We supply and run handling cells that load lathes and move raw castings, and we pay for every repair over their life.
We need a floor-mounted six-axis robot arm for heavy payloads to stand at the centre of each new cell.

1. It carries 210 kg, gripper included. Its reach is 2,680 mm, measured level from the upright turning axis to the wrist centre.
2. It turns through at least one full circle about its foot, so that no machine stands in a dead sector.
3. Each of the three main axes reaches at least 100°/s, and each of the three wrist axes at least 150°/s.
4. It returns to a taught point within 0.3 mm, as our chucks require.
5. Our grippers stay. The tool face must be ISO 9409-1-160-6-M10.
6. The foot fits on a plinth 900 mm square and is bolted down. The whole arm weighs no more than 1,400 kg, the limit of our cell cranes.
7. Coolant spray, swarf and casting dust are constant, so the arm is sealed to IP65.
8. Supply is three-phase 400 V, 12 kW. The control cabinet is separate, and the arm must unplug from it at the foot.
9. If power fails, every axis holds its full load in any pose.
10. If control fails, the three main axes run into mechanical stops that halt the loaded arm from full speed. Parts that are spent in such a crash may be replaced.
11. Our own fitters do the repairs. Any motor, or the complete wrist, must come off while the rest of the arm stays standing.
12. We expect to take 150 a year. This is a middle-priced machine: we will pay for parts that last, but not for show.

Processes and suppliers are open.

# The design

**What 210 kg does to the arm**

1. **Links.** The shoulder stands 355 mm ahead of the turning axis and the lower arm is 1,100 mm long. The wrist centre lies 1,205 mm along the forearm and 250 mm above the elbow axis, so √(1,205² + 250²) = 1,231 mm from it. Lean ends at 85°, so the level reach is 355 + 1,100 × sin 85° + 1,231 = 2,682 mm. A lower arm of 1,095 mm would fall 4 mm short. The 250 mm offset leaves room for the wrist's motors above the elbow drive.

2. **Load cases.** The payload weighs 210 × 9.81 = 2,060 N. On a level forearm it puts 2,060 × 1.455 = 3,000 N m on axis 3. With the arm's own weight I estimate 4,700 N m. At full forward lean it puts 2,060 × 2.58 = 5,310 N m on axis 2, before any of the arm's own weight.

**Keeping the shoulder drive small**

3. **Spring balancer.** A counterweight giving 7,500 N m from 0.7 m behind the shoulder would weigh 7,500 / (9.81 × 0.7) = 1,090 kg, which breaks the mass limit. Coil springs do it instead. The rod pin sits 228 mm from axis 2, and leaning 85° forward draws the rod out by 202 mm. Three nested spring sizes give 71 N/mm: 19 kN upright and 33 kN at full lean. There the lever is 227 mm, so the springs give 33 × 0.227 = 7.5 kN m.

4. **The dead centre.** The springs give no torque at 9.5° forward, and that pose sizes axis 2: about 5,800 N m, an estimate. The reducer is rated 6,300 N m.

5. **Springs that can be serviced.** The two slender sizes are pairs in series, with a sliding guide between them against buckling. When the rod pin is out, a collar on the rod lands on the front seat. The lid therefore comes off unloaded.

**Six drives**

6. **Cycloidal reducers throughout.** They bring their own main bearings and add little play.

| Axis | Overall ratio | Rated torque | Speed |
|---|---|---|---|
| 1 | 41 × 94/26 = 148 | 4,000 N m | 120°/s |
| 2 | 203.5 | 6,300 N m | 115°/s |
| 3 | 192.75 | 4,900 N m | 112°/s |
| 4 | 41 × 60/20 = 123 | 1,300 N m | 179°/s |
| 5 | 51 × 55/25 = 112 | 1,300 N m | 172°/s |
| 6 | 59 × 50/30 = 98 | 720 N m | 220°/s |

   Axis 2 runs its motor at 115/6 × 203.5 = 3,900 rpm, against a limit of 4,000. Motors 1 and 3 give 40 N m at rest, motor 2 gives 52 and the wrist motors 16. At rest, axis 5 can draw 16 × 112 = 1,800 N m, more than its reducer's rating.

7. **Screws that hold by friction.** An emergency stop may reach five times rated torque, 31.5 kN m on axis 2. Thirty M12 screws at 55 kN each on Ø298 hold 30 × 55 × 0.15 × 0.149 = 37 kN m. Twenty M16 at 100 kN on Ø216 hold 32 kN m. That joint, like its twin on axis 3, is only 3% over on an assumed friction of 0.15. It must be slip-tested before release, and get more preload or friction shims if it falls short.

**Where the wrist motors go**

8. **Above the elbow.** Three 15 kg motors at the wrist would add 45 × 9.81 × 1.205 = 530 N m to axis 3, which has about 200 to spare. Even the larger reducer asked for under the brief's point 1 keeps only 6,300 − 5,200 = 1,100 N m with a long gripper, and they would take half of it. They sit above the elbow axis and drive three concentric shafts. The smallest pinion reaches furthest in, so each motor draws out past the other wheels.

9. **A wrist that unplugs.** The outer shaft enters reducer 4 with a key, and the other two end in splines. Sixteen M8 screws round the forearm's bell release the wrist together with reducer 4. No cable crosses it.

**More than a full turn, and still a hard stop**

10. **A dragged stop.** A fixed stop loses the width of finger, blade and pads: about 99 mm at a radius of 290, or 20°. That leaves 340°. Instead, a finger under the turret drags a blade on a slide that moves 81 mm each way. The range is ±185°, with contact at about 186°.

11. **Crash energy.** The loaded arm at full reach and speed carries about 7.3 kJ. Past the free slot, a shoulder screw ploughs through a 4 mm floor at an estimated 65 kN, and 125 mm of that absorbs 8.1 kJ. Slide and screws are then replaced. Axes 2 and 3 meet Ø70 polyurethane buffers on Ø40 steel pins.

**Stiff castings**

12. **Ductile iron.** At 150 a year, patterns pay for themselves and hollow shapes come cheaply. The base, turret, lower arm, elbow, forearm, wrist body, pitch housing, far cheek and balancer barrel are all cast. The forearm tube is Ø160 with a 12 mm wall. At axis 3's peak of 12,250 N m it sees 64 MPa nominal, and perhaps three times that beside its drain hole. Whether the iron stands some 190 MPa there in fatigue, or 245 at the 15,750 N m peak of a reducer of axis 2's size, is open: its grade must be fixed and the hole checked against it, or given a boss.

13. **A closed frame.** The balancer pulls between two ears on the turret. A leg ties the far ear's beam to the deck, so deck, leg, beam and pillar share the load.

**Cables and dirt**

14. **Through the centre.** Six torsion cables rise through a sleeve with a Ø68 bore on axis 1. They twist 185° over 0.65 m, or 285° a metre, against the 360° they allow. Two trunks bow freely past shoulder and elbow to a junction box. Two sockets of different size at the back of the base make the arm unplug.

15. **Seals.** O-rings seal the grease rooms at the motors and reducers, liquid gasket closes the wrist's gear cover, and lip seals run on hardened lands.

**Making**

- Large castings: sand cast, then milled; the forearm is turned at both ends. Fits are machined after casting, with 3 mm of stock.
- Gears and cross shafts: 16MnCr5, turned, hobbed, case-hardened and ground.
- Pins: 42CrMo4, turned. The balancer's pins are also hardened and ground.
- Balancer rod: hardened shaft steel, ground and hard-chromed.
- Springs: spring steel, hot-coiled, ends ground, preset and shot-peened.
- Brackets and connector plate: laser-cut sheet. Small covers: milled aluminium.
- Bought: servos with brakes, reducers, mitre gears, bearings, seals, buffers, sockets and glands.

**Assembly**

1. Fit reducer 1, centre gear, cable sleeve and drag stop to the base.
2. Lower the turret on, then fit motor 1.
3. On a bench, screw reducers 2 and 3 to the lower arm. Offer it to the turret, screw it from the far side and fit motor 2.
4. Add the elbow housing and motor 3.
5. Build the forearm with its shafts on a bench and screw it on.
6. Build the wrist on a bench and plug it in. Add the three wrist motors.
7. Assemble the balancer under a press and hang it on its trunnion pins. Jack the rod out and insert the rod pin.
8. Thread the harness through the sleeve and clip it on. Close the connector plate and the battery cover.

**Check against the brief**

1. Payload: missed with a long gripper, otherwise to be tested. By estimate the ratings hold on a level forearm with the load's centre at the flange face, but tipping the forearm 10° down lengthens the lever and uses up part of the 200 N m that axis 3 has in hand. A centre 0.25 m ahead asks 4,700 + 2,060 × 0.25 = 5,200 N m of axis 3 on a level forearm, above its rated 4,900, and brings axis 2 to its limit of 6,300, so a long gripper must carry less. To lift that limit, axis 3 must get a reducer of axis 2's size, and axis 2 a larger one. Neither fits within the stop lugs as drawn, so turret, lower arm and elbow housing must be redrawn round them. Reach: met, 2,682 mm level at the end of lean.
2. Full circle: met, ±185°.
3. Speed: met for each axis alone, at 112°/s and 172°/s for the slowest. Motor 6 also turns with axes 4 and 5, which adds at most 100 rpm to its 3,600, within the limit of 4,000.
4. Repeatability: to be tested. I estimate that the turret lets the loaded tool sink 0.5 mm, but that is steady for a given load and pose.
5. Tool face: met. Bolt circle, threads and Ø100 centring bore fit, and the rim has the standard's Ø200. With a rim of Ø195 a gripper could centre only in the bore.
6. Foot: met, 790 mm square. Bolting down: eight Ø22 holes take M20 anchors, whose hold in the plinth has still to be worked out for an emergency stop. Mass: estimated at 1,260 kg before cables, grease and the larger reducers; to be weighed.
7. IP65: to be tested.
8. 400 V and unplugging: met. 12 kW: to be tested. The motors' ratings add up to 34 kW, so it can only hold as an average. Axis 2 alone takes 5.8 × 2.0 = 11.6 kW before losses to lift at full speed, and more while it speeds up, so the cabinet must cap the joint draw, and cycle times be worked out under that cap.
9. Holding: met by estimate. Axis 2 needs 5,800 / 203.5 = 29 N m of a 72 N m brake, axis 3 needs 24 of 72, and the wrist at rated torque needs at most 12 of 20.
10. Stops: missed as drawn, and to be crash-tested once changed. Axis 1 has only about a tenth in hand, on an estimated force, and the foot of its blade is loaded past yield. It needs a thicker blade, a free slot lengthened to keep contact at 186°, and a thicker tear floor, sized by a tear test that also checks the screws' seats in the base: on a longer tear track the finger would slip past the blade. On axis 2 the payload alone brings ½ × 210 × (2.58 × 2.0)² = 2,800 J; 15 mm of buffer turns that into 187 kN, so axes 2 and 3 need stops with more stroke. The wrist has software limits only.
11. Repairs: met in layout, not yet proved in safety. The brakes are inside the motors, so the arm must be slung before motor 2 or 3 comes out, and the wrist and its load before a wrist motor does. A sling can't hold an empty arm down against the balancer, so two M16 × 1.5 jacking screws, 260 mm long, must come with each arm; the model has only their holes so far. Before motor 2 comes out, they go through the two plugged holes in the balancer's lid and block its piston, wherever the arm has stopped. At full lean the piston stands 232 mm in from the mouths of these holes. Each screw then carries 33 / 2 = 16.5 kN, and even with its tip free to move sideways it would buckle only at about 22 kN. No fitter may rely on them before their load test.
12. Volume suits the processes; price not costed, so quotes must be obtained. Life: not shown. For reducers, bearings and springs it must be calculated from the cells' duty cycle, which we have to ask of the buyer.

**To do next**

1. Draw the larger reducers under the brief's point 1 and the stops under point 10; the model that follows has neither yet.
2. Crash-test the stops, load-test the long jacking screws and make the tests still open under points 1, 4, 6, 7 and 8. Settle the screw joints, drain hole, anchors, power cap, life and price.
3. Release the model only then: every one of these changes holds it up.

design.py (build123d, millimetres) builds the pieces and their assembly, and ends with product, the parts list, where each made piece names the folder of its shop programs. Its other words: bodies: what moves as one, the first standing still; joins: how the copies of a body hold; joints: a tree, each at 0 in the pose drawn; loops: pins that close a linkage; couples: gears, screws, belts and cables; springs: their two ends; cables: drawn only; order: each copy with the way it comes from, and how far; show: about six seconds of the product at work; stands: false if it is held, hung or bolted down; mounted: what a wall, door or bench holds; yearly: how many are made in a year; spec: the ratings, loads, sizes and flows of such a product; drives: what moves each axis; tools: tool points with their payload. Part 1 of 5:

FILE: design.py
"""Six-axis industrial robot, 210 kg payload, 2680 mm reach: lower arm upright, forearm level."""
from functools import cache
from math import acos, asin, atan2, cos, degrees, hypot, pi, radians, sin, sqrt, tan
from typing import NamedTuple

from build123d import *


# ---------------------------------------------------------------- axes
SHOULDER_X, SHOULDER_Z = 355, 610
ARM_LENGTH = 1100
FOREARM_OFFSET, FOREARM_LENGTH = 250, 1205
FLANGE_REACH = 250
RANGES = {1: (-185, 185), 2: (-50, 85), 3: (-210, 78), 4: (-350, 350), 5: (-125, 125), 6: (-350, 350)}

X, Y, Z = Vector(1, 0, 0), Vector(0, 1, 0), Vector(0, 0, 1)
ORIGIN = Vector(0, 0, 0)
SHOULDER = Vector(SHOULDER_X, 0, SHOULDER_Z)
ELBOW = SHOULDER + Z * ARM_LENGTH
LINE = ELBOW + Z * FOREARM_OFFSET  # the forearm's axis, above axis 3
WRIST = LINE + X * FOREARM_LENGTH

# ---------------------------------------------------------------- shop standards
STOCK = 3  # machining stock on castings; most of their inside corners are drawn without the pattern's fillet
LEAD = 0.5  # lead-in chamfer
EDGE, CAST_EDGE = 0.5, 1  # cut edges that a hand meets are broken; round a faced boss the pattern has the chamfer
LIP_LEAD = (1.2, 3.3)  # depth and length of the 20 degree cone that opens a seal's lip
SLIP, PILOT_PLAY = 0.04, 0.1  # play of a hub or small pilot, and of a large pilot, taken off the shaft
PRESS, SHRINK_FIT, TIGHT = 0.03, 0.06, 0.01  # interference of a pin, of a sleeve in a casting, and of a bearing's ring
MODULE, BACKLASH, FINE_BACKLASH = 2.5, 0.08, 0.06  # off each gear's teeth; the fine one holds for the gears in the wrist
SHIM, END_PLAY = 1, 0.2  # DIN 988 rings, chosen at assembly between 0.2 and 2
PITCH = {3: 0.5, 4: 0.7, 5: 0.8, 6: 1, 8: 1.25, 10: 1.5, 12: 1.75, 16: 2}
CLEAR = {3: 3.4, 4: 4.5, 5: 5.5, 6: 6.6, 8: 9, 10: 11, 12: 13.5, 16: 17.5}
HEAD = {3: 5.5, 4: 7, 5: 8.5, 6: 10, 8: 13, 10: 16, 12: 18, 16: 24}
SOCKET = {3: 2.5, 4: 3, 5: 4, 6: 5, 8: 6, 10: 8, 12: 10, 16: 14}


class Key(NamedTuple):  # DIN 6885 A
    w: float
    h: float
    length: float
    sunk: float  # into the shaft
    hub: float  # depth of the hub's keyway


KEYS = {20: Key(6, 6, 20, 3.5, 2.8), 40: Key(12, 8, 28, 5, 3.3), 60: Key(18, 7, 36, 4.8, 2.3)}  # by shaft; the largest is of the low form for tubes, DIN 6885-3


# ---------------------------------------------------------------- features
def frame(at, axis, turn=0):
    """A place whose z is the axis; its x is X, or Y where the axis lies along X."""
    return Location(Plane(at, x_dir=Y if abs(axis.X) > 0.9 else X, z_dir=axis)) * Rot(0, 0, turn)


def polar(r, angle):
    return r * cos(radians(angle)), r * sin(radians(angle))


def spaced(count, first=0):
    return [first + k * 360 / count for k in range(count)]


def ring(at, axis, d, angles):
    """Points on a bolt circle."""
    return [(frame(at, axis) * Pos(*polar(d / 2, a))).position for a in angles]


def side(y):
    """Sketch plane with x and z; it extrudes toward -y."""
    return Plane.XZ.offset(-y)


def across(x):
    """Sketch plane with y and z; it extrudes toward +x."""
    return Plane.YZ.offset(x)


def level(z):
    return Plane.XY.offset(z)


def sketch(plane, corners):
    """A polygon; a third number rounds that corner."""
    with BuildSketch(plane) as shape:
        Polygon(*[c[:2] for c in corners], align=None)
        for u, v, r in (c for c in corners if len(c) > 2 and c[2]):
            fillet(shape.vertices().sort_by_distance((u, v, 0))[0], r)
    return shape.sketch


def box(u0, u1, v0, v1, r=0):
    return [(u0, v0, r), (u1, v0, r), (u1, v1, r), (u0, v1, r)]


def mirrored(half):
    """Corners for v > 0, and their mirror images."""
    return half + [(c[0], -c[1], *c[2:]) for c in reversed(half)]


def swung(corners, angle):
    """The corners, turned about the origin."""
    c, s = polar(1, angle)
    return [(c * u - s * v, s * u + c * v, *r) for u, v, *r in corners]


def disc(plane, at, r):
    with BuildSketch(plane) as shape:
        with Locations(at):
            Circle(r)
    return shape.sketch


def oval(plane, at, length, width, turn=0):
    with BuildSketch(plane) as shape:
        with Locations(at):
            SlotOverall(length, width, rotation=turn)
    return shape.sketch


def turned(profile, at=ORIGIN, axis=Z, mode=Mode.ADD):
    """Revolves corners (radius, height) about the axis."""
    radial = Y if abs(axis.X) > 0.9 else X
    revolve(sketch(Plane(at, x_dir=radial, z_dir=radial.cross(axis)), profile), Axis(at, axis), mode=mode)


def faced_end(r, z):
    """Corners of a cast end that is faced at z: its chamfer runs on through the stock."""
    return [(r, z - CAST_EDGE), (r - CAST_EDGE - STOCK, z + STOCK), (0, z + STOCK)]


def boss(at, axis, d, height, edge=3, mode=Mode.ADD):
    """A round cast boss or pocket with 2 degrees of draft and a rounded edge."""
    turned([(0, 0), (d / 2 + height * tan(radians(2)), 0), (d / 2, height, edge), (0, height)], at, axis, mode)


def slab(outline, thickness, edge, taper=0, ends=(0, -1)):
    """An extruded outline with rounded edges on its end faces."""
    normal = outline.faces()[0].normal_at()
    with BuildPart() as part:
        extrude(outline, amount=thickness, taper=taper)
        levels = part.faces().sort_by(Axis(ORIGIN, normal))
        fillet([e for k in ends for e in levels[k].edges()], edge)
    return part.part


class Holes(NamedTuple):
    """Holes of one kind. Their mouths lie at the points, and "out" points away from the metal."""
    name: str
    at: list
    out: Vector
    d: float
    depth: float
    thread: float = 0  # length of thread
    pitch: float = 0
    reamed: bool = False
    through: bool = False
    sink: float = 0  # diameter of a countersink

    @property
    def drill(self):
        return round(self.d - self.pitch + 0.001, 1) if self.thread else self.d

    def cutter(self):
        r, core = self.d / 2, self.drill / 2
        mouth = [(0, 0.01), (self.sink / 2, 0.01), (r, r - self.sink / 2)] if self.sink else [(0, 0.01), (r, 0.01)]
        step = [(r, -self.thread), (core, -self.thread)] if 0 < self.thread < self.depth else []
        end = [(r, -self.depth), (0, -self.depth)] if self.through else [(core, -self.depth), (0, -self.depth - 0.6 * core)]
        with BuildPart() as tool:
            turned(mouth + step + end)
        return tool.part

    def places(self, lift=0):
        return [frame(p + self.out * lift, self.out) for p in self.at]

    def threads(self):
        return [{"male": False, "d": self.d, "pitch": self.pitch, "from": p, "to": p - self.out * self.thread} for p in self.at]


def tapped(name, at, out, d, length, through=False, pitch=0, sink=0):
    """Tapped holes for screws that go in by that length, or through a wall of that thickness."""
    pitch = pitch or PITCH[d]
    thread = length if through else round(length + 1.75 * pitch)
    return Holes(name, at, out, d, length if through else round(thread + 2.5 * pitch), thread, pitch, False, through, sink)


def broken(feature):
    """Holes or seats that lie open to the hand, with their mouths chamfered."""
    return feature._replace(**{"sink": feature.d + 2 * EDGE} if isinstance(feature, Holes) else {"edge": EDGE})


def clearance(name, at, out, d, wall):
    return Holes(name, at, out, CLEAR[d], wall, through=True)


def reamed(name, at, out, d, depth, through=True):
    return Holes(name, at, out, d, depth, reamed=True, through=through, sink=d + 2 * LEAD)


def zero_hole(at, out, wall=0):
    """Each axis has one on either side of its joint. At zero they line up, and take a two-pin gauge for mastering."""
    return reamed("zero", [at], out, 6, wall or 8, bool(wall))


def grease_port(at, axis, r, angle, depth):
    """A radial hole for a taper plug."""
    mouth = ring(at, axis, 2 * r, [angle])
    return Holes("grease", mouth, (mouth[0] - at).normalized(), 10, depth, 14, 1)


class Seat(NamedTuple):
    """Round milled faces, counterbores or bores: the floor lies "depth" under each point."""
    name: str
    at: list
    out: Vector
    d: float
    depth: float = 0
    cored: float = 0  # the hole that is there before
    stock: float = STOCK  # metal above the point
    fit: bool = False  # finished to H7, with a lead-in
    edge: float = 0  # chamfer on its rim, at the top of the stock

    def cutter(self):
        r, top = self.d / 2, self.stock + 0.5
        c, rim = (2 * LEAD, 0) if self.fit else (self.edge, self.stock)
        mouth = [(r + c, top), (r + c, rim), (r, rim - c)] if c else [(r, top)]
        with BuildPart() as tool:
            turned([(0, top), *mouth, (r, -self.depth), (0, -self.depth)])
        return tool.part

    def places(self):
        return [frame(p, self.out) for p in self.at]


def bore(name, at, out, d, depth):
    """A fitting bore in a cored hole, under a face that is already cut."""
    return Seat(name, [at], out, d, depth, d - 2 * STOCK, 0, True)


def counterbores(name, at, out, d, depth):
    return Seat(name, at, out, HEAD[d] + (2 if d > 8 else 1), depth, 0, 0)


class Flat(NamedTuple):
    """A milled rectangle about a point, sized along the x and y of its frame."""
    name: str
    at: Vector
    out: Vector
    size: tuple
    stock: float = STOCK

    def cutter(self):
        with BuildPart() as tool:
            extrude(sketch(Plane.XY, box(-self.size[0] / 2, self.size[0] / 2, -self.size[1] / 2, self.size[1] / 2, 5)), amount=self.stock + 0.5)
        return tool.part

    def places(self):
        return [frame(self.at, self.out)]


def machine(*work):
    """Cuts seats, flats and holes from the part that is being built."""
    for feature in work:
        cutter = feature.cutter()
        with Locations(*feature.places()):
            add(cutter, mode=Mode.SUBTRACT)


class Round(NamedTuple):
    """A turned piece along z from 0: steps (diameter, z of its end) outside and inside."""
    outside: list
    inside: list = ()
    lands: tuple = ()  # outside diameters on which a seal's lip runs

    @property
    def length(self):
        return self.outside[-1][1]

    def wall(self, inner=False):
        """Corners (radius, z) of one wall, with lead-in chamfers."""
        steps, way = (self.inside, -1) if inner else (self.outside, 1)
        radii = [d / 2 for d, _ in steps]
        ends, points = [0, *(z for _, z in steps)], []
        for k, r in enumerate(radii):
            for z, toward, other in ((ends[k], 1, k - 1), (ends[k + 1], -1, k + 1)):
                rise = way * (r - radii[other]) if 0 <= other < len(radii) else 2
                c = (LEAD if rise > 1.2 else 0.3 if rise > 0.6 else 0) if ends[k + 1] - ends[k] > 1.2 else 0
                depth, run = LIP_LEAD if c == LEAD and 2 * r in self.lands else (c, c)
                points += [(r - way * depth, z), (r, z + toward * run)][::toward] if c else [(r, z)]
        return points

    def profile(self):
        return self.wall() + (self.wall(True)[::-1] if self.inside else [(0, self.length), (0, 0)])


def keyway(bore_d, key, z0, z1):
    """A broached keyway toward +x."""
    extrude(sketch(level(z0), box(0, bore_d / 2 + key.hub, -key.w / 2, key.w / 2)), amount=z1 - z0, mode=Mode.SUBTRACT)


def key_seat(shaft_d, key, z, mode=Mode.SUBTRACT):
    """A key's seat toward +x, or the key in it."""
    extrude(oval(across(shaft_d / 2 - key.sunk), (0, z), key.length, key.w - 0.02 * (mode == Mode.ADD), 90), amount=key.h, mode=mode)


def flank(teeth, backlash, module=MODULE, angle=20, dedendum=1.25, addendum=1):
    """Radii and half angles of an involute tooth, from root to tip."""
    pitch = module * teeth / 2
    base, root, tip = pitch * cos(radians(angle)), pitch - dedendum * module, pitch + addendum * module
    involute = lambda r: tan(acos(base / r)) - acos(base / r)
    half = lambda r: (pi * module / 2 - backlash) / (2 * pitch) + involute(pitch) - involute(max(r, base))
    return [(r, degrees(half(r))) for r in (root + (tip - root) * k / 6 for k in range(7))]


def toothed(plane, teeth, points):
    """The outline of a wheel whose first tooth lies on +x."""
    with BuildSketch(plane) as wheel:
        with BuildLine():
            for a in spaced(teeth):
                rise, fall = [polar(r, a - h) for r, h in points], [polar(r, a + h) for r, h in reversed(points)]
                Spline(*rise)
                Line(rise[-1], fall[0])
                Spline(*fall)
                Line(fall[-1], polar(points[0][0], a + 360 / teeth - points[0][1]))
        make_face()
    return wheel.sketch


SPLINE_ANGLE, SPLINE_PLAY = 25, 0.06
SHAFT_TIP, HUB_TIP = 1, 0.5  # height of the teeth from the pitch circle, in modules


class Splines(NamedTuple):
    """A sliding fit of involute splines, centred on their flanks."""
    module: float
    teeth: int
    length: float

    def d(self, modules):
        """The diameter so far outside the pitch circle."""
        return round(self.module * (self.teeth + 2 * modules), 2)

    def hub_flank(self):
        return flank(self.teeth, 0, self.module, SPLINE_ANGLE, HUB_TIP + 0.1, SHAFT_TIP + 0.15)

    def cut_shaft(self, end):
        points = flank(self.teeth, SPLINE_PLAY, self.module, SPLINE_ANGLE, addendum=SHAFT_TIP + 0.1)
        extrude(disc(level(end), (0, 0), self.d(2) / 2) - toothed(level(end), self.teeth, points), amount=-self.length, mode=Mode.SUBTRACT)

    def neck(self, end):
        """The hob's run-out behind the shaft's teeth."""
        return box(self.d(-1.3) / 2, self.d(2) / 2, end - self.length - 12, end - self.length)

    def relief(self):
        """The groove that the broach's chips fall into, behind the hub's teeth."""
        return box(0, self.d(1.5) / 2, self.length, self.length + 6)

    def cut_hub(self):
        extrude(toothed(Plane.XY, self.teeth, self.hub_flank()), amount=self.length, mode=Mode.SUBTRACT)
        turned(self.relief(), mode=Mode.SUBTRACT)


def meshing(teeth, mate_teeth, direction, mate_turn=0):
    """The turn of a gear that lies in that direction from its mate."""
    return direction + 180 - (180 - mate_teeth * (direction - mate_turn)) % 360 / teeth


# ---------------------------------------------------------------- bought drives
class Servo(NamedTuple):
    side: float
    length: float
    flange: float
    pilot: float
    circle: float
    screw: int
    shaft: float
    reach: float  # of the shaft
    key: Key
    rotor: float  # diameter at the air gap
    stack: float
    notch: float  # the corners are cut back to here for the screws
    end_screw: tuple  # thread and length of the screw that draws a pinion on to the shaft's shoulder
    washer: tuple  # under it, DIN 6340: bore, outside, thickness


MAIN_SERVO = Servo(180, 317, 20, 114.3, 200, 12, 35, 79, Key(10, 8, 50, 5, 3.3), 104, 130, 59, (16, 35), (17, 40, 6))
SHOULDER_SERVO = MAIN_SERVO._replace(length=357, stack=170)  # the same frame with a longer stack, for axis 2
WRIST_SERVO = Servo(142, 276, 14, 130, 165, 10, 24, 50, Key(8, 7, 32, 4, 3.3), 76, 110, 48, (10, 25), (10.5, 28, 4))
SERVO_PILOT = 3.2
MAIN_SOCKETS = [(92, 38), (30, 24)]  # power and encoder: distance from the motor's rear end, diameter
MAIN_SOCKET_TIP = 122
CLIP_SPAN = 24  # between the screws of a pair of cable clips
SERVO_PAD = Vector(0, 98, -298)
SERVO_CLIP_HOLES = tapped("cable clips", [SERVO_PAD + X * s * CLIP_SPAN / 2 for s in (-1, 1)], Y, 8, 10)
WRIST_SOCKETS, WRIST_SOCKET_X, WRIST_SOCKET_Z = (-20, 20), 78, (-247, -205)


def servo_rooms(m):
    """Where the windings, brake and encoder start along the motor, and the radius of their room."""
    winding = -m.flange - 8
    brake = winding - m.stack - 40
    return winding, brake, brake - 56, m.notch * sqrt(2) - 5


def servo_housing(m):
    h, n = m.side / 2, m.notch
    winding, brake, encoder, room = servo_rooms(m)
    quarter = [(h, -n, 4), (h, n, 4), (n, n, 9)]
    section = [corner for a in spaced(4) for corner in swung(quarter, a)]
    with BuildPart() as housing:
        extrude(sketch(Plane.XY, box(-h, h, -h, h, 0.18 * h + 8 * (m is not WRIST_SERVO))), amount=-m.flange)
        add(slab(sketch(level(-m.length), section), m.length - m.flange, 3, ends=[0]))
        turned(Round([(m.pilot - SLIP, SERVO_PILOT)]).profile()[2:] + [(m.pilot / 2 - SLIP / 2, 0)])
        if m is WRIST_SERVO:
            for y in WRIST_SOCKETS:
                turned([(0, WRIST_SOCKET_Z[0]), (11, WRIST_SOCKET_Z[0], 4), (11, WRIST_SOCKET_Z[1], 4), (0, WRIST_SOCKET_Z[1])], Vector(WRIST_SOCKET_X, y, 0))
        else:
            for z, d in MAIN_SOCKETS:
                turned([(0, h - 2), (d / 2 + 3, h - 2), (d / 2 + 3, h + 4), (d / 2, h + 4), (d / 2, MAIN_SOCKET_TIP, 2), (0, MAIN_SOCKET_TIP)], Z * (z - m.length), X)
        if m is MAIN_SERVO:
            extrude(sketch(side(SERVO_PAD.Y), box(-26, 26, SERVO_PAD.Z - 12, SERVO_PAD.Z + 12, 4)), amount=SERVO_PAD.Y - h + 1)
            machine(SERVO_CLIP_HOLES)
        bearing = m.shaft / 2 + 2.55
        turned([(0, 5), (bearing, 5), (bearing, winding), (room, winding), (room, brake + 10), (bearing, brake + 10), (bearing, brake),
                (room, brake), (room, 6 - m.length), (0, 6 - m.length)], mode=Mode.SUBTRACT)
        machine(clearance("flange", ring(ORIGIN, Z, m.circle, spaced(4, 45)), Z, m.screw, m.flange))
        turned(seal_groove(servo_ring(m)), mode=Mode.SUBTRACT)
    return housing.part


def servo_stator(m):
    winding, _, _, room = servo_rooms(m)
    r, a, b = m.rotor / 2 + 0.8, winding - 15, winding - 15 - m.stack
    with BuildPart() as stator:  # laminations, and the end turns of the winding
        turned([(r, a), (r + 2, a), (r + 2, a + 12, 3), (room - 5, a + 12, 3), (room - 5, a), (room, a),
                (room, b), (room - 5, b), (room - 5, b - 12, 3), (r + 2, b - 12, 3), (r + 2, b), (r, b)])
    return stator.part


def shaft_end_hole(m):
    return tapped("shaft end", [Z * m.reach], Z, m.end_screw[0], m.end_screw[1] - m.washer[2])


def servo_rotor(m):
    winding, brake, encoder, _ = servo_rooms(m)
    r, s, a, b = m.rotor / 2, m.shaft / 2 + 2.5, winding - 15, winding - 15 - m.stack
    with BuildPart() as rotor:
        turned([(0, m.reach), (m.shaft / 2 - 1, m.reach), (m.shaft / 2 - SLIP / 2, m.reach - 1), (m.shaft / 2 - SLIP / 2, 6), (s, 6), (s, winding - 0.1),
                (s + 5, winding - 0.1), (s + 5, a), (r, a), (r, b), (s + 5, b), (s + 5, brake + 10.1), (s, brake + 10.1), (s, brake - 46),
                (5, brake - 46), (5, encoder - 14), (0, encoder - 14)])
        key_seat(m.shaft, m.key, m.reach - 4 - m.key.length / 2, Mode.ADD)
        machine(shaft_end_hole(m))
    return rotor.part


def servo_brake(m):
    _, brake, _, room = servo_rooms(m)
    with BuildPart() as magnet:
        turned([(m.shaft / 2 + 3, brake), (room - 3, brake), (room - 3, brake - 48, 2), (8, brake - 48), (8, brake - 46.5), (m.shaft / 2 + 3, brake - 46.5)])
    return magnet.part


def servo_encoder(m):
    _, brake, encoder, _ = servo_rooms(m)
    with BuildPart() as case:
        turned([(5.2, brake - 48), (29, brake - 48), (29, encoder - 22, 3), (0, encoder - 22), (0, encoder - 15), (5.2, encoder - 15)])
    return case.part


CORD, GROOVE_DEPTH, GROOVE_WIDTH = 3, 2.4, 4  # O-rings between fixed faces


def servo_ring(m):
    """Bore of the O-ring under a servo's flange."""
    return round(m.pilot) + (2 if m is WRIST_SERVO else 10)


def seal_groove(bore_d, z=0, way=-1):
    r = bore_d / 2 + CORD / 2
    return box(r - GROOVE_WIDTH / 2, r + GROOVE_WIDTH / 2, z, z + way * GROOVE_DEPTH)


class Reducer(NamedTuple):
    """A cycloidal reducer: z = 0 is the face that its case is screwed to, and the output looks toward +z."""
    ratio: float
    back: float  # z of the case's rear end
    case: list  # steps (diameter, z of its end) from there
    output: float  # diameter, the output's pilot
    face: float  # z of the output's face
    shaft: Round  # the input
    start: float  # z of the input's rear end
    journal: float  # diameter of the input in the output's bore
    wall: tuple  # z of a rear wall, which bears the input on axes 5 and 6, or None
    case_holes: list
    output_holes: list
    rings: dict  # bores of the O-rings in the faces of its case and output
    stepped: tuple = ()  # diameters of the output behind and ahead of the pins, where they differ from its pilot

    @property
    def bores(self):
        return self.stepped or (self.output, self.output)


TURRET_BOLTS = [0, 15, 30, 45, 120, 135, 150, 165, 180, 225, 240, 270, 300, 315]  # clear of motor 1's neck and of the beam, and balanced about the axis
DRAIN_1 = tapped("drain", [Vector(0, -165, -59)], -Y, 10, 6.5, True, 1)
BOLT_CIRCLES = {  # diameter and angles, in the reducer's frame
    "case 1": (374, spaced(16, 11.25)), "output 1": (290, TURRET_BOLTS), "gear 1": (120, spaced(6)), "sleeve": (98, spaced(4, 45)),
    # By friction alone these hold an emergency stop of five times the rated torque: 37 and 32 kN m on axis 2, 29 and 25 on axis 3
    "case 2": (298, spaced(30, 6)), "output 2": (216, spaced(20, 9)),
    "case 3": (298, spaced(24, 4)), "output 3": (210, spaced(16, 11.25)),
    "case 4": (218, spaced(16, 11.25)), "output 4": (125, spaced(10)),
    "case 5": (196, spaced(12, 15)), "output 5": (120, spaced(8, 22.5)),
    "case 6": (174, spaced(12, 15)), "output 6": (125, spaced(8, 22.5))}


def circle_of(name, at, axis=Z):
    return ring(at, axis, *BOLT_CIRCLES[name])


def sunk(name, z, way, d, wall, seat):
    """Screw holes through a wall, counterbored so that the heads bear at "seat" over the far face."""
    at = circle_of(name, Z * z)
    return [clearance(name, at, Z * way, d, wall), Seat(name, at, Z * way, HEAD[d] + 0.6, wall - seat, 0, 0)]


REDUCER_1 = Reducer(41, -85, [(330, -20), (345 - PILOT_PLAY, 0), (400, 25), (345, 42)], 330, 57,
                    Round([(120, 60), (140, 80), (120, 100), (140, 128), (100 - SLIP, 136)], [(86, 136)]), -71, 140, (-85, -73),
                    [clearance("case", circle_of("case 1", Z * 25), Z, 12, 25), tapped("sleeve", circle_of("sleeve", Z * -85), -Z, 5, 8), DRAIN_1],
                    [tapped("output", circle_of("output 1", Z * 57), Z, 16, 24)], {"case": 82, "output": 260}, (318, 330))
HUB_PILOT, ARM_GRIP = 270, 76
REDUCER_3 = Reducer(192.75, -12, [(HUB_PILOT - PILOT_PLAY, 0), (325, 100)], 260, 120,
                    Round([(56, 80), (66, 95), (56, 142)], [(35, 72), (12, 142)]), -30, 56, None,
                    [tapped("case", circle_of("case 3", ORIGIN), -Z, 12, 20)], sunk("output 3", -8, -1, 16, 128, ARM_GRIP), {"case": 274, "output": 238})
REDUCER_2 = REDUCER_3._replace(ratio=203.5, case=[(HUB_PILOT - PILOT_PLAY, 0), (340, 6), (360, 58), (334, 100)], stepped=(260, 296),
                               case_holes=[tapped("case", circle_of("case 2", ORIGIN), -Z, 12, 20)], output_holes=sunk("output 2", -8, -1, 16, 128, ARM_GRIP))
REDUCER_4 = Reducer(41, -30, [(180 - PILOT_PLAY, 0), (234, 25), (190, 47), (182, 76)], 160, 90,
                    Round([(76, 50), (86, 65), (76, 108)], [(60, 56), (44, 108)]), -28, 76, None,
                    sunk("case 4", 25, 1, 8, 25, 16), sunk("output 4", -26, -1, 12, 116, 62), {"case": 188, "output": 144})
REDUCER_5 = Reducer(51, -8, [(170 - PILOT_PLAY, 0), (220, 50)], 160, 66,
                    Round([(40 - SLIP, 39), (48, 68), (58, 80), (48, 102)]), -44, 48, (-4, 4),
                    sunk("case 5", 50, 1, 8, 50, 36), [tapped("output", circle_of("output 5", Z * 66), Z, 12, 18)], {"case": 174})
FLANGE_DOWEL, FLANGE_DOWEL_AT = (8, 20), Y * BOLT_CIRCLES["output 6"][0] / 2  # clocks the tool flange: pressed into it on the bench, and pushed into reducer 6 with it
REDUCER_6 = Reducer(59, -15, [(150 - PILOT_PLAY, 0), (190, 18), (160, 38)], 145, 48,
                    Round([(20, 26), (30, 52), (40, 62), (30, 85)]), -43, 30, (-15, -7),
                    sunk("case 6", 18, 1, 8, 18, 10),
                    [tapped("output", circle_of("output 6", Z * 48), Z, 10, 17), reamed("dowel", [FLANGE_DOWEL_AT + Z * 48], Z, FLANGE_DOWEL[0], 11, False)], {"case": 154})
GEAR_1_HOLES = tapped("centre gear", circle_of("gear 1", Z * REDUCER_1.face), Z, 8, 13)
REDUCERS = {1: REDUCER_1, 2: REDUCER_2, 3: REDUCER_3, 4: REDUCER_4, 5: REDUCER_5, 6: REDUCER_6}


def sealed_face(r, part):
    """z of the face that has an O-ring, and the way into the metal. On axis 1 the case seals on the cable sleeve's flange."""
    return (r.face, -1) if part == "output" else (r.back if r is REDUCER_1 else 0, 1)


def pin_ring(r):
    """Radius and ends of the ring of pins, between the two main bearings."""
    rear, front = (r.wall[1] if r.wall else r.back), r.case[-1][1]
    return r.bores[1] / 2 - 5, rear + 0.3 * (front - rear), rear + 0.55 * (front - rear)


def reducer_case(r):
    pins, z0, z1 = pin_ring(r)
    (bore_r, front_r), front = (d / 2 + 0.1 for d in r.bores), r.case[-1][1]
    outside = [(x, z + r.back) for x, z in Round([(d, z - r.back) for d, z in r.case]).wall()]
    inside = [(front_r, front), (front_r, z1), (pins - 3, z1), (pins - 3, z0), (bore_r, z0)]
    if r.wall:
        hole = 40 if r is REDUCER_1 else r.journal / 2 + 0.05
        inside += [(bore_r, r.wall[1]), (hole, r.wall[1]), (hole, r.wall[0])] + [(bore_r, r.wall[0]), (bore_r, r.back)] * (r.wall[0] > r.back)
    else:
        inside.append((bore_r, r.back))
    with BuildPart() as case:
        turned(outside + inside)
        machine(*r.case_holes)
        turned(seal_groove(r.rings["case"], *sealed_face(r, "case")), mode=Mode.SUBTRACT)
    return case.part


def reducer_output(r):
    pins, z0, z1 = pin_ring(r)
    rear, front = (r.wall[1] + 1 if r.wall else r.back + 4), r.case[-1][1]
    tail, big, pilot = ((d - PILOT_PLAY) / 2 for d in (*r.bores, r.output))
    with BuildPart() as output:
        turned([(0, rear), (tail, rear), (tail, z0 - 0.1), (pins - 3.1, z0 - 0.1), (pins - 3.1, z1 + 0.1), (big, z1 + 0.1),
                *[(big, front), (pilot, front)] * (big > pilot), (pilot, r.face - 1), (pilot - 1, r.face), (0, r.face)])
        ends = [r.start, *(r.start + z for _, z in r.shaft.outside)]
        for (d, _), a, b in zip(r.shaft.outside, ends, ends[1:]):  # room for the input
            extrude(disc(level(a - 0.1), (0, 0), d / 2 + 0.1), amount=b - a + 0.2, mode=Mode.SUBTRACT)
        if r in (REDUCER_1, REDUCER_4):  # hollow
            extrude(disc(level(rear), (0, 0), r.shaft.inside[-1][0] / 2 + 1), amount=r.face - rear, mode=Mode.SUBTRACT)
        machine(*r.output_holes)
        if "output" in r.rings:
            turned(seal_groove(r.rings["output"], *sealed_face(r, "output")), mode=Mode.SUBTRACT)
    return output.part


def reducer_input(r):
    with BuildPart() as shaft:
        turned(r.shaft.profile(), Z * r.start)
        if r is REDUCER_1:
            machine(GEAR_1_HOLES)
        elif r.shaft.inside:
            d, depth = r.shaft.inside[0]
            keyway(d, MAIN_SERVO.key if d == MAIN_SERVO.shaft else KEYS[d], r.start, r.start + depth)
        elif r is REDUCER_5:
            key_seat(INPUT_MITRE.bore, KEYS[INPUT_MITRE.bore], INPUT_MITRE.key - DRUM_Y[1])
        else:
            machine(cross_hole(CROSS_X + MITRE_PIN - NOSE_FACE, SMALL_MITRE.bore))
    return shaft.part


class Mitre(NamedTuple):
    """A stock mitre gear: its apex is the origin and its hub lies toward -z."""
    teeth: int
    face: float
    bore: float
    front: float  # distances from the apex
    back: float
    end: float
    hub: float
    collar: tuple  # diameter and length of the hub's end
    key: float = 0  # from the apex to the middle of its key

    @property
    def seat(self):
        """From the apex to the bearing or shoulder behind the shim that sets the mesh."""
        return self.end + SHIM


LARGE_MITRE = Mitre(32, 14, 40, 33, 47, 92, 60, (50, 7), 70)
INPUT_MITRE = LARGE_MITRE._replace(end=72, collar=(50, 1), key=56)
SMALL_MITRE = Mitre(22, 11, 20, 20, 32, 46, 36, (25, 1))
SHAFT_MITRE = SMALL_MITRE._replace(front=22, collar=(28, 1), key=35)  # its hub lies inside the large one, so it is keyed, and held from the front
MITRE_PIN, PIN_D, PIN_LENGTH = 39.5, 6, 35
CROSS_START = SMALL_MITRE.front + 1  # from the apex to the end of a small mitre gear's shaft


def cross_hole(z, d):
    return Holes("cross pin", [Vector(d / 2, 0, z)], X, PIN_D, d, through=True)


def set_screw_hole(z, hub, bore_d):
    return tapped("set screw", [Vector(0, hub / 2, z)], Y, 6, (hub - bore_d) / 2 + 1, True)


def mitre_set_screw(g):
    return set_screw_hole(-g.key, g.hub, g.bore)


def mitre_gear(g):
    pitch, k = MODULE * g.teeth / 2, sqrt(0.5)
    on_back = lambda h: (pitch + h * k, -pitch + h * k)  # h above the pitch cone, on the back cone
    toe = 1 - g.face * k / pitch
    points = [(on_back(r - pitch / k), h / k) for r, h in flank(g.teeth / k, FINE_BACKLASH)]
    tip, root = on_back(0.9 * MODULE), on_back(-1.6 * MODULE)
    with BuildPart() as gear:
        loft([toothed(level(-z), g.teeth, [(r * z / -w, h) for (r, w), h in points]) for z in (0.55 * pitch, 1.25 * pitch)], ruled=True)
        turned([(g.bore / 2, -g.back), (2 * pitch - g.back, -g.back), tip, (tip[0] * toe, tip[1] * toe), (2 * pitch * toe - max(g.front, -root[1] * toe), -max(g.front, -root[1] * toe)),
                (g.bore / 2, -max(g.front, -root[1] * toe))], mode=Mode.INTERSECT)
        collar, neck = g.collar[0] / 2, g.collar[1] - g.end
        turned([(0, -g.end), (collar, -g.end), (collar, neck), (g.hub / 2, neck), (g.hub / 2, 0.5 - g.back), (0, 0.5 - g.back)])
        turned([(0, 0), (g.bore / 2, 0), (g.bore / 2, LEAD - g.end), (g.bore / 2 + LEAD, -g.end), (0, -g.end)], mode=Mode.SUBTRACT)
        if g.key:
            keyway(g.bore, KEYS[g.bore], -g.end, 0)
            machine(*[mitre_set_screw(g)] * (g is not SHAFT_MITRE))
        else:
            machine(cross_hole(-MITRE_PIN, g.hub))
    return gear.part


# ---------------------------------------------------------------- standard parts
BEARINGS = {"6004": (20, 42, 12), "6008": (40, 68, 15), "6704": (20, 27, 4), "6804": (20, 32, 7), "6808": (40, 52, 7), "6810": (50, 65, 7), "6912": (60, 85, 13),
            "SL045007": (35, 62, 36)}
SEALED = ("6704", "6804", "6808")  # these close the gaps between the drive shafts
THRUST = (20, 35, 5.75)  # needle thrust bearing with a thin and a thick washer
THRUST_WASHER = 2.75


@cache
def bearing_ring(name, inner):
    """The inner ring, or the outer ring with its balls or rollers and its seals."""
    d, big, w = BEARINGS[name]
    h = (big - d) / 2
    race, groove = d / 2 + 0.3 * h, [(-0.1 * h, 0.3 * w), (-0.1 * h, 0.7 * w)]
    with BuildPart() as part:
        if inner:
            turned([(d / 2, LEAD), (d / 2 + LEAD, 0), (race, 0), (race, 0.25 * w), *[(race + u, v) for u, v in groove], (race, 0.75 * w), (race, w), (d / 2 + LEAD, w), (d / 2, w - LEAD)])
        else:
            lip, rim = race + 0.05, big / 2 - 0.3 * h
            turned([(big / 2, LEAD), (big / 2 - LEAD, 0), (rim, 0), (rim, 0.5), (lip, 0.5), (lip, 0.25 * w + 0.03), *[(lip + u, v + 0.03 * s) for (u, v), s in zip(groove, (1, -1))],
                    (lip, 0.75 * w - 0.03), (lip, w - 0.5), (rim, w - 0.5), (rim, w), (big / 2 - LEAD, w), (big / 2, w - LEAD)])
    return part.part


NEEDLE_BEARING_BORE = 20  # shaft diameter, inside the needles
NEEDLE_BEARING_OD = 26  # outside diameter, once pressed in
NEEDLE_BEARING_L = 16  # width
NEEDLE_BEARING_NEEDLE = 2  # needle diameter
NEEDLE_BEARING_N = 26  # needles
NEEDLE_BEARING_WALL = 1.0  # cup wall


def make_needle_bearing_cup():
    with BuildPart() as cup:
        Cylinder(NEEDLE_BEARING_OD / 2, NEEDLE_BEARING_L)
        fillet(cup.edges().filter_by(GeomType.CIRCLE), 0.8 * NEEDLE_BEARING_WALL)  # drawn and rolled over
        Cylinder(NEEDLE_BEARING_OD / 2 - NEEDLE_BEARING_WALL, NEEDLE_BEARING_L - 2 * NEEDLE_BEARING_WALL, mode=Mode.SUBTRACT)
        Cylinder(NEEDLE_BEARING_BORE / 2 + 0.2 * NEEDLE_BEARING_NEEDLE, NEEDLE_BEARING_L, mode=Mode.SUBTRACT)  # the lips keep the cage in
    return Pos(0, 0, NEEDLE_BEARING_L / 2) * cup.part


def make_needle_bearing_needles():
    middle, room = (NEEDLE_BEARING_BORE + NEEDLE_BEARING_NEEDLE) / 2, NEEDLE_BEARING_L - 2 * NEEDLE_BEARING_WALL
    with BuildPart() as needles:
        Cylinder(middle + 0.25 * NEEDLE_BEARING_NEEDLE, room - 0.2)  # the cage
        Cylinder(middle - 0.2 * NEEDLE_BEARING_NEEDLE, room, mode=Mode.SUBTRACT)
        with PolarLocations(middle, NEEDLE_BEARING_N):
            Cylinder(NEEDLE_BEARING_NEEDLE / 2 - 0.01, room - 0.4 * NEEDLE_BEARING_NEEDLE - 0.6)
    return Pos(0, 0, NEEDLE_BEARING_L / 2) * needles.part


def hexagon(plane, across_flats):
    with BuildSketch(plane) as shape:
        RegularPolygon(across_flats / 2, 6, major_radius=False)
    return shape.sketch


@cache
def cap_screw(d, length):
    with BuildPart() as screw:
        turned([(0, -length), (d / 2 - 0.4, -length), (d / 2, 0.4 - length), (d / 2, 0), (HEAD[d] / 2, 0), (HEAD[d] / 2, 0.9 * d), (HEAD[d] / 2 - 0.1 * d, d), (0, d)])
        extrude(hexagon(level(d), SOCKET[d]), amount=-0.55 * d, mode=Mode.SUBTRACT)
    return screw.part


@cache
def grub_screw(d, length, socket):
    """A set screw or a taper plug; its top lies on z = 0."""
    with BuildPart() as screw:
        turned([(0, -length), (d / 2 - 0.6, -length), (d / 2, 0.6 - length), (d / 2, 0), (0, 0)])
        extrude(hexagon(Plane.XY, socket), amount=-0.45 * length, mode=Mode.SUBTRACT)
    return screw.part


@cache
def round_part(*steps):
    """A pin or bush, from its steps."""
    with BuildPart() as part:
        turned(Round(*steps).profile())
    return part.part


@cache
def o_ring(bore_d):
    with BuildPart() as part:
        Torus(bore_d / 2 + CORD / 2, CORD / 2)
    return part.part


SEALS = {"Sleeve": (80, 100, 10), "Cheek": (60, 80, 8), "Forearm": (65, 80, 8)}


def shaft_seal(d, big, w):
    r, h = d / 2, (big - d) / 2
    rim = [(0.93, 0), (1, 0.1), (1, 0.9), (0.93, 1), (0.76, 1), (0.72, 0.28)]
    lip = [(0.3, 0.28), (0.36, 0.88), (0.23, 0.95), (0, 0.72), (0.2, 0.28), (0.22, 0)]
    with BuildPart() as seal:
        turned([(r + a * h, b * w) for a, b in rim] + [(r + a * w, b * w) for a, b in lip])
    return seal.part


def make_key(k):
    with BuildPart() as key:
        extrude(oval(Plane.XY, (0, 0), k.length, k.w), amount=k.h)
        chamfer(key.faces().filter_by(Axis.Z).edges(), 0.4)
    return key.part


@cache
def washer(bore_d, outside, thickness):
    with BuildPart() as part:
        turned(box(bore_d / 2, outside / 2, 0, thickness))
    return part.part


class Circlip(NamedTuple):
    """DIN 471 on a shaft, DIN 472 in a bore; beside a thin bearing, a snap ring without lugs."""
    d: float
    thickness: float
    groove: float  # diameter
    width: float  # of the groove
    back: float  # radial width of the ring
    lug: float = 0

    @property
    def kind(self):
        return "snap ring SW" if not self.lug else "external circlip DIN 471" if self.groove < self.d else "internal circlip DIN 472"

    def section(self, z):
        """Its groove, from z on."""
        return box(*sorted((self.groove / 2, self.d - self.groove / 2)), z, z + self.width)


CIRCLIPS = {"Idler pin": Circlip(20, 1.2, 19, 1.3, 2.6, 4), "Idler": Circlip(42, 1.75, 44.5, 1.85, 4.1, 5.9),
            "Middle tube": Circlip(40, 1.5, 39, 1.6, 2.3), "Inner shaft": Circlip(20, 1.2, 19.2, 1.3, 1.75),
            "Cartridge": Circlip(68, 2.5, 71, 2.65, 6.5, 7.8), "Forearm": Circlip(85, 3, 88.5, 3.15, 7.2, 8.6)}


def make_circlip(c):
    way, r = (1 if c.groove < c.d else -1), c.groove / 2
    rims = [disc(Plane.XY, (-0.2 * way * c.back, 0), r + 0.8 * way * c.back), disc(Plane.XY, (0, 0), r)][::way]
    eye, eye_angle = r + way * 0.55 * c.lug, degrees((0.6 if way > 0 else 1.2) * (c.lug or c.back) / r)
    with BuildPart() as clip:
        with BuildSketch():
            add(rims[0])
            add(rims[1], mode=Mode.SUBTRACT)
            add(sketch(Plane.XY, [(0, 0), polar(2 * r, -eye_angle), polar(2 * r, eye_angle)]), mode=Mode.SUBTRACT)
            if c.lug:
                with Locations(polar(eye, -eye_angle), polar(eye, eye_angle)):
                    Circle(0.45 * c.lug)
                    Circle(0.2 * c.lug, mode=Mode.SUBTRACT)
        extrude(amount=c.thickness)
    return clip.part


NIPPLE_THREAD = 5.5


def make_grease_nipple():  # DIN 71412 A, M10 x 1
    with BuildPart() as nipple:
        extrude(hexagon(Plane.XY, 11), amount=3)
        turned([(0, -NIPPLE_THREAD), (5, -NIPPLE_THREAD), (5, 3), (2.4, 4.5), (2.4, 6), (3.25, 7.5, 1), (2, 10), (0, 10)])
    return nipple.part


CLIP_TAB, CLIP_OFFSET, CLIP_WALL = 2, 14, 3
GLANDS = {12: (15, 21, 8), 16: (20, 25, 8), 20: (24, 28, 9), 25: (29, 32, 10), 32: (36, 32, 10)}  # by thread: across flats, height, length of thread
GLAND_FOR = {3: 12, 4: 12, 8: 16, 11: 20, 15: 25, 17: 25, 20: 32}  # the thread that takes each cable
EARTH_WASHER = 0.7


@cache
def cable_gland(cable):
    """Drawn closed on its cable."""
    thread = GLAND_FOR[cable]
    flats, height, length = GLANDS[thread]
    with BuildPart() as gland:
        extrude(hexagon(Plane.XY, flats), amount=6)
        turned([(0, -length), (thread / 2, -length), (thread / 2, 6), (thread / 2 + 1, 6), (thread / 2 + 1, height, thread / 5), (0, height)])
        extrude(disc(level(-length), (0, 0), cable / 2 + 0.05), amount=height + length, mode=Mode.SUBTRACT)
    return gland.part


def gland_hole(at, out, cable, wall):
    return tapped("gland", [at], out, GLAND_FOR[cable], wall, True, 1.5)


RING_TERMINAL_HOLE = 6.4  # hole in the ring
RING_TERMINAL_B = 12  # ring's outer diameter
RING_TERMINAL_T = 1  # ring thickness
RING_TERMINAL_F = 13  # from the stud's axis to the sleeve
RING_TERMINAL_H = 13.5  # sleeve length
RING_TERMINAL_BARREL = 5.6  # barrel's outer diameter; its bore is BARREL - 2 T
RING_TERMINAL_BARRELL = 6.2  # barrel length
RING_TERMINAL_SLEEVE = 6.7  # sleeve diameter before crimping


def make_ring_terminal_terminal():
    with BuildPart() as terminal:
        with BuildSketch():
            Circle(RING_TERMINAL_B / 2)
            with Locations((RING_TERMINAL_F / 2 - 0.1, 0)):
                Rectangle(RING_TERMINAL_F - 0.2, 0.85 * RING_TERMINAL_BARREL)  # the neck, which runs into the barrel
            Circle(RING_TERMINAL_HOLE / 2, mode=Mode.SUBTRACT)
        extrude(amount=RING_TERMINAL_T)
        with BuildSketch(Plane.YZ.offset(RING_TERMINAL_F - 0.8)):
            with Locations((0, RING_TERMINAL_BARREL / 2)):
                Circle(RING_TERMINAL_BARREL / 2)
                Circle(RING_TERMINAL_BARREL / 2 - RING_TERMINAL_T, mode=Mode.SUBTRACT)
        extrude(amount=RING_TERMINAL_BARRELL)
    return terminal.part


def make_ring_terminal_sleeve():
    with BuildPart() as sleeve:
        with BuildSketch(Plane.YZ.offset(RING_TERMINAL_F)):
            with Locations((0, RING_TERMINAL_BARREL / 2)):
                Circle(RING_TERMINAL_SLEEVE / 2)
                Circle(RING_TERMINAL_BARREL / 2 + 0.03, mode=Mode.SUBTRACT)
        extrude(amount=RING_TERMINAL_H)
        fillet(sleeve.edges().filter_by(GeomType.CIRCLE).group_by(Axis.X)[-1].sort_by(SortBy.RADIUS)[-1], 0.2)
    return sleeve.part


def clip_eye(d):
    """The middle of the cable in a clip."""
    return Vector(0, d / 2 + CLIP_OFFSET, d / 2 + CLIP_WALL)


@cache
def p_clip(d):
    """A lined clip, closed on a cable along x; its screw stands at the origin, the cable toward +y."""
    _, y, z = clip_eye(d)
    with BuildPart() as clip:
        extrude(disc(across(-10), (y, z), z), amount=20)
        extrude(sketch(Plane.XY, box(-10, 10, -9, y, 3)), amount=CLIP_TAB)
        extrude(disc(across(-10), (y, z), d / 2 + 0.05), amount=20, mode=Mode.SUBTRACT)
        machine(clearance("screw", [Z * CLIP_TAB], Z, 8, CLIP_TAB))
    return clip.part


# ---------------------------------------------------------------- base
FOOT_HALF, FOOT_CORNER, FOOT_TOP = 395, 78, 33
FOOT_PAD, FOOT_PAD_D, FOOT_GAP = 300, 150, 3  # four machined pads under the corners
CONE_R, RING_R, BASE_TOP = (260, 222), 217.5, 270
FRONT_PAD = [(210, 181), (231, 181, 7), (288, 53, 7), (248, 34)]  # a raised field on the front of the cone
FRONT_PAD_ANGLE = 60  # round the axis
SHELF_Z = 225  # bears the axis 1 reducer
HOOD_X, HOOD_HALF, HOOD_TOP = (-372, -305), (196, 170), 185
PANEL_X, PANEL_Z, PANEL_WALL = -285, 100, 16  # connector wall, set back in the hood
RECESS_HALF, WINDOW_HALF, RECESS_Z = 152, 131, (34, 166)
STOP_X, STOP_LENGTH, STOP_Z, STOP_TOP = -266, 66, 190, 266
STOP_BLADE, STOP_FOOT, STOP_TRAVEL, STOP_SCREW_Y, TRACK_HALF = 25, 32, 81, 45, 150
TRACK_CORNER, TRACK_DRAFT = 6, 5
SHOULDER_SCREW, SHOULDER_HEAD, SHOULDER_SUNK = (20, 20, 16, 22), (30, 14), 5  # ISO 7379: shoulder, its length, thread, its length; the shoulder stands in the base

PADS = [Vector(x * FOOT_PAD, y * FOOT_PAD, 0) for x in (-1, 1) for y in (-1, 1)]
ANCHOR_Z = FOOT_TOP - 2
ANCHORS = [p + Vector(s * 35 * p.X, -s * 35 * p.Y, 0) / FOOT_PAD + Z * ANCHOR_Z for p in PADS for s in (-1, 1)]
PANEL_SCREWS = [(y, z) for y in (-141, 141) for z in (-55, 55)]
STOP_SCREWS = [Vector(STOP_X, y, STOP_Z) for y in (-STOP_SCREW_Y, STOP_SCREW_Y)]
DRAIN_AT, DRAIN_LENGTH = DRAIN_1.at[0] + Z * SHELF_Z, 60  # a pipe brings the drain of axis 1 out through the cone
ANCHOR_HOLES = broken(Holes("anchors", ANCHORS, Z, 22, ANCHOR_Z, through=True))
CASE_1_HOLES = tapped("reducer", circle_of("case 1", Z * SHELF_Z), Z, 12, 20)
STOP_HOLES = tapped("stop", [p - Z * SHOULDER_SUNK for p in STOP_SCREWS], Z, SHOULDER_SCREW[2], STOP_Z - SHOULDER_SUNK - RECESS_Z[1], True)
PANEL_HOLES = tapped("connector plate", [Vector(PANEL_X, y, PANEL_Z + z) for y, z in PANEL_SCREWS], -X, 6, PANEL_WALL, True)
LEVELLING_HOLES = broken(tapped("levelling", [Vector(x * 180, y * 360, FOOT_TOP) for x in (-1, 1) for y in (-1, 1)], Z, 10, FOOT_TOP - FOOT_GAP, True))
BASE_SEATS = [
    Seat("foot pads", PADS, -Z, FOOT_PAD_D + 6),
    Seat("top", [Z * BASE_TOP], Z, 2 * RING_R + 4, 0, 404),
    Seat("reducer shelf", [Z * SHELF_Z], Z, 403, 0, 339),
    bore("reducer pilot", Z * SHELF_Z, Z, 345, 22),
    broken(Seat("anchor seats", ANCHORS, Z, 44, 0, 0, FOOT_TOP - ANCHOR_Z)),
    Flat("stop track", Vector(STOP_X, 0, STOP_Z), Z, (STOP_LENGTH + 8, 2 * TRACK_HALF + 8)),
    Seat("shoulder seats", STOP_SCREWS, Z, SHOULDER_SCREW[0], SHOULDER_SUNK, 0, 0)]
BASE_HOLES = [ANCHOR_HOLES, CASE_1_HOLES, STOP_HOLES, PANEL_HOLES, Holes("drain pipe", [DRAIN_AT - Y * (DRAIN_LENGTH + 6)], -Y, 14, 37, through=True),
              reamed("locating pins", [Vector(0, y * 355, FOOT_TOP) for y in (-1, 1)], Z, 20, FOOT_TOP - FOOT_GAP), zero_hole(Vector(0, RING_R, 250), Y)]


def cone_outline(z, r, x, half):
    """One half of the cone, blended into the connector hood."""
    with BuildSketch(level(z)) as outline:
        with Locations(Rot(0, 0, 180)):
            Circle(r)
        add(sketch(Plane.XY, box(x, 0, -half, half, 24)))
        fillet([v for v in outline.vertices() if abs(hypot(v.X, v.Y) - r) < 0.01 and abs(v.Y) > 1], 60)
        split(bisect_by=Plane.XZ)
    return outline.sketch

@cache
def base_casting():
    h, c = FOOT_HALF, FOOT_HALF - FOOT_CORNER
    with BuildPart() as pad:
        revolve(sketch(Plane.XZ.rotated((0, 0, -FRONT_PAD_ANGLE / 2)), FRONT_PAD), Axis.Z, FRONT_PAD_ANGLE)
        ends = pad.faces().filter_by(GeomType.PLANE).sort_by(Axis.Y)
        fillet([e for end in (ends[0], ends[-1]) for e in end.edges().sort_by(SortBy.LENGTH)[:-1]], 4)
    with BuildPart() as base:
        add(slab(sketch(level(FOOT_GAP), mirrored([(h, c, 8), (c, h, 8), (-c, h, 8), (-h, c, 8)])), FOOT_TOP - FOOT_GAP, 3, 2, [-1]))
        for p in PADS:
            boss(p + Z * FOOT_GAP, -Z, FOOT_PAD_D, FOOT_GAP + STOCK, 1)
        foot, top = zip(CONE_R, HOOD_X, HOOD_HALF)
        chamfered = (top[0] - CAST_EDGE, top[1] + CAST_EDGE, top[2] - CAST_EDGE)
        mirror(loft([cone_outline(FOOT_TOP, *foot), cone_outline(HOOD_TOP - CAST_EDGE, *top), cone_outline(HOOD_TOP, *chamfered)], ruled=True), Plane.XZ)
        fillet(base.faces().filter_by(Plane.XY).group_by(Axis.Z)[-2][0].inner_wires()[0].edges(), 8)
        turned([(0, HOOD_TOP), (RING_R + 1, HOOD_TOP), (RING_R - 1.5, BASE_TOP + STOCK), (0, BASE_TOP + STOCK)])
        add(pad.part)
        extrude(sketch(level(HOOD_TOP), box(STOP_X - STOP_LENGTH / 2, STOP_X + STOP_LENGTH / 2, -TRACK_HALF, TRACK_HALF, TRACK_CORNER)), amount=STOP_Z + STOCK - HOOD_TOP, taper=TRACK_DRAFT)
        turned([(0, -5), (258, -5), (244, 30, 20), (202, 186, 8), (169.5, 186, 5), (169.5, SHELF_Z + STOCK), (203, SHELF_Z + STOCK), (204.5, BASE_TOP + 5), (0, BASE_TOP + 5)], mode=Mode.SUBTRACT)
        extrude(sketch(across(PANEL_X + PANEL_WALL), box(-RECESS_HALF, RECESS_HALF, -20, RECESS_Z[1], 4)), amount=150, mode=Mode.SUBTRACT)
        extrude(sketch(across(PANEL_X), box(-RECESS_HALF, RECESS_HALF, *RECESS_Z, 4)), amount=-100, mode=Mode.SUBTRACT)
        extrude(sketch(across(PANEL_X), box(-WINDOW_HALF, WINDOW_HALF, *RECESS_Z, 4)), amount=PANEL_WALL, mode=Mode.SUBTRACT)
    return base.part


def make_base():
    with BuildPart() as base:
        add(base_casting())
        machine(*BASE_SEATS, LEVELLING_HOLES, *BASE_HOLES)
        chamfer(base.faces().filter_by(Plane.XY).sort_by_distance((STOP_X, 0, STOP_Z))[0].outer_wire().edges(), EDGE)
    return base.part


def make_drain_pipe():
    with BuildPart() as pipe:
        turned([(0, -6), (5, -6), (5, 0), (6.5, 0), (6.5, DRAIN_LENGTH), (5, DRAIN_LENGTH), (5, DRAIN_LENGTH - 11), (0, DRAIN_LENGTH - 11)])
        extrude(hexagon(level(-6), 6), amount=DRAIN_LENGTH, mode=Mode.SUBTRACT)
    return pipe.part


# The turret's finger drags the blade to the end of the slide's slots, so that axis 1 turns more than once round, and stops at 186 degrees.
# The pads take a slow overrun. In a crash a shoulder screw ploughs on through the thin floor that continues the slot, at about 65 kN: 125 mm of it
# take 8 kJ, and the loaded arm at full reach and speed brings 7.3. The slide and both screws are then renewed
STOP_FREE, TEAR_LENGTH, TEAR_T = STOP_SCREW_Y + STOP_TRAVEL + SHOULDER_SCREW[0] / 2 + 0.25, 125, 4
STOP_HALF, STOP_LEDGE = 285, SHOULDER_SCREW[1] - SHOULDER_SUNK - 1  # the ledge is faced on both sides, and has 1 mm under the screws' heads
BLADE_SUNK, BLADE_GROOVE = 2, STOP_BLADE + 2  # the groove takes plate at the top of its tolerance
BLADE_Z = STOP_Z + STOP_FOOT - BLADE_SUNK
STOP_PAD, STOP_PAD_SEAT, STOP_PAD_SCREWS = (STOP_LENGTH, 38, 12), 5, (-4, 20)
STOP_PAD_Z = STOP_TOP - BLADE_Z - STOP_PAD[1] / 2
BLADE_HOLES = tapped("pads", [Vector(x, STOP_PAD_Z, STOP_BLADE) for x in STOP_PAD_SCREWS], Z, 6, STOP_BLADE, True)
SLIDE_SLOTS = {"channel for the heads": (STOP_FREE + TEAR_LENGTH + 6, SHOULDER_HEAD[0] + 2, STOP_LEDGE),  # half length, width, height of the floor
               "tear track": (STOP_FREE + TEAR_LENGTH, SHOULDER_SCREW[0] + 1, TEAR_T), "free slot": (STOP_FREE, SHOULDER_SCREW[0] + 1, 0)}


def plate(outline, cutouts, thickness, *work):
    with BuildPart() as sheet:
        extrude(outline, amount=thickness)
        for cutout in cutouts:
            extrude(cutout, amount=thickness, mode=Mode.SUBTRACT)
        machine(*work)
    return sheet.part


def blade_outline():
    u, v = STOP_LENGTH / 2, STOP_TOP - BLADE_Z
    return sketch(Plane.XY, [(-u, 0), (u, 0), (u, v, 3), (-u, v, 3)])


def make_stop_slide():
    with BuildPart() as slide:
        extrude(oblong(Plane.XY, STOP_LENGTH, 2 * STOP_HALF, 5), amount=STOP_FOOT)
        for half, width, floor in SLIDE_SLOTS.values():
            extrude(oval(level(floor), (0, 0), 2 * half, width, 90), amount=STOP_FOOT, mode=Mode.SUBTRACT)
        underside, _, ledge, top = slide.faces().filter_by(Plane.XY).group_by(Axis.Z)
        chamfer(underside.edges() + ledge[0].inner_wires()[0].edges() + top.edges(), EDGE)
        extrude(oblong(level(STOP_FOOT), 2 * STOP_LENGTH, BLADE_GROOVE, 0), amount=-BLADE_SUNK, mode=Mode.SUBTRACT)
    return slide.part


def make_stop_blade():
    return plate(blade_outline(), [], STOP_BLADE, BLADE_HOLES)


def make_stop_pad():
    w, h, t = STOP_PAD
    screws = [Vector(x, 0, t) for x in STOP_PAD_SCREWS]
    return plate(sketch(Plane.XY, box(-w / 2, w / 2, -h / 2, h / 2, 3)), [], t, counterbores("screws", screws, Z, 6, t - STOP_PAD_SEAT), clearance("screws", screws, Z, 6, t))


def make_shoulder_screw():
    d, shoulder, thread, length = SHOULDER_SCREW
    r, head, top = (d - SLIP) / 2, SHOULDER_HEAD[0] / 2, shoulder + SHOULDER_HEAD[1]
    with BuildPart() as screw:
        turned([(0, -length), (thread / 2, -length), (thread / 2, 0), (r, 0), (r, shoulder), (head, shoulder), (head, top - 1), (head - 1, top), (0, top)])
        extrude(hexagon(level(top), 10), amount=-8, mode=Mode.SUBTRACT)
    return screw.part


class Hatch(NamedTuple):
    """A milled cover with a gasket in its rim; its z runs from the roof to the rim."""
    size: tuple
    height: float
    wall: float
    roof: float
    corner: float

    def outline(self, z, inset, r=0):
        u, v = (size / 2 - inset for size in self.size)
        return sketch(level(z), box(-u, u, -v, v, r or self.corner))

    def gasket(self, z=0, play=0.2):
        return self.outline(z, self.wall - GASKET_WIDTH + play, self.corner + GASKET_WIDTH - play), [self.outline(z, self.wall)]


# The connector plate and what it carries lie in its frame: x across the robot, y down, z out of the base.
# A closed box on its back holds all bare wiring, and its glands grip the six cables. Screws through the plate go in with thread sealant
PLATE_SIZE, PLATE_T = (300, 128), 6
SOCKETS = {"Power": (112, 130, 28), "Signal": (86, 103, -28)}  # bulkhead housings of sizes 24B and 16B: cut-out, screws' span, y
SOCKET_X, SOCKET_CUTOUT, SOCKET_SPAN, SOCKET_WIDTH, SOCKET_BACK = -47, 35, 32, 43, 22
BASE_CABLES = {"power": (20, "Power", -9), "power 2": (17, "Power", -49), "power 1": (15, "Power", -85),
               "signal": (15, "Signal", -16), "encoder 2": (8, "Signal", -48), "encoder 1": (8, "Signal", -76)}  # diameter, socket, x of its gland
BOARD_X, BOARD_SIZE, BOARD_T, STANDOFF, STANDOFF_THREAD = 84, (88, 70), 1.6, 6, 4.5
BOARD_SCREWS = [(x * (BOARD_SIZE[0] / 2 - 5), y * (BOARD_SIZE[1] / 2 - 5)) for x in (-1, 1) for y in (-1, 1)]
BOARD_PLUG, BOARD_WAY, BACKUP_LEAD = (-20, -24), (-8, -10.5), 3  # the back-up lead's header, its way through board and plate, and its diameter
CELL_HOLDERS, HOLDER_PEGS = [(-25, 26), (-25, 6)], [(2.75, 6), (49.25, -6)]  # plus pin of each AA holder, and its pegs from there
GASKET_WIDTH, GASKET_T, GASKET_REBATE = 4, 2, 1.6  # the rim seats on the plate, and squeezes the gasket by a fifth
HATCH, SOCKET_BOX = Hatch((112, 94), 30, 10, 3, 5), Hatch((258, 122), 58, 14, 8, 8)
HATCH_SCREWS = [(x * (HATCH.size[0] - HATCH.wall) / 2, y * (HATCH.size[1] - HATCH.wall) / 2) for x in (-1, 1) for y in (-1, 1)]
SOCKET_BOX_SCREWS = [(x, y) for x in (-111, -37, 37, 111) for y in (-56, 56)]


def socket_screws(name, z):
    return [Vector(u * SOCKETS[name][1] / 2, v * SOCKET_SPAN / 2, z) for u in (-1, 1) for v in (-1, 1)]


SOCKET_HOLES = tapped("sockets", [Vector(SOCKET_X, y, 0) + p for name, (_, _, y) in SOCKETS.items() for p in socket_screws(name, PLATE_T)], Z, 4, PLATE_T, True)
STANDOFF_HOLES = tapped("board", [Vector(BOARD_X + x, y, PLATE_T) for x, y in BOARD_SCREWS], Z, 3, PLATE_T, True)
LEAD_HOLE = gland_hole(Vector(BOARD_X + BOARD_WAY[0], BOARD_WAY[1], 0), -Z, BACKUP_LEAD, PLATE_T)
PLATE_EARTH = tapped("earth", [Vector(19, -28, 0)], -Z, 6, PLATE_T, True)
HATCH_HOLES = tapped("battery cover", [Vector(BOARD_X + x, y, PLATE_T) for x, y in HATCH_SCREWS], Z, 4, PLATE_T, True)
HATCH_WORK = clearance("screws", [Vector(x, y, HATCH.height) for x, y in HATCH_SCREWS], Z, 4, HATCH.height)
SOCKET_BOX_HOLES = tapped("screws", [Vector(x, y, SOCKET_BOX.height) for x, y in SOCKET_BOX_SCREWS], Z, 5, 10)
BASE_GLANDS = {name: gland_hole(Vector(x, SOCKETS[socket][2], 0), -Z, d, SOCKET_BOX.roof) for name, (d, socket, x) in BASE_CABLES.items()}
PLATE_THREADS = [SOCKET_HOLES, STANDOFF_HOLES, HATCH_HOLES, LEAD_HOLE, PLATE_EARTH]
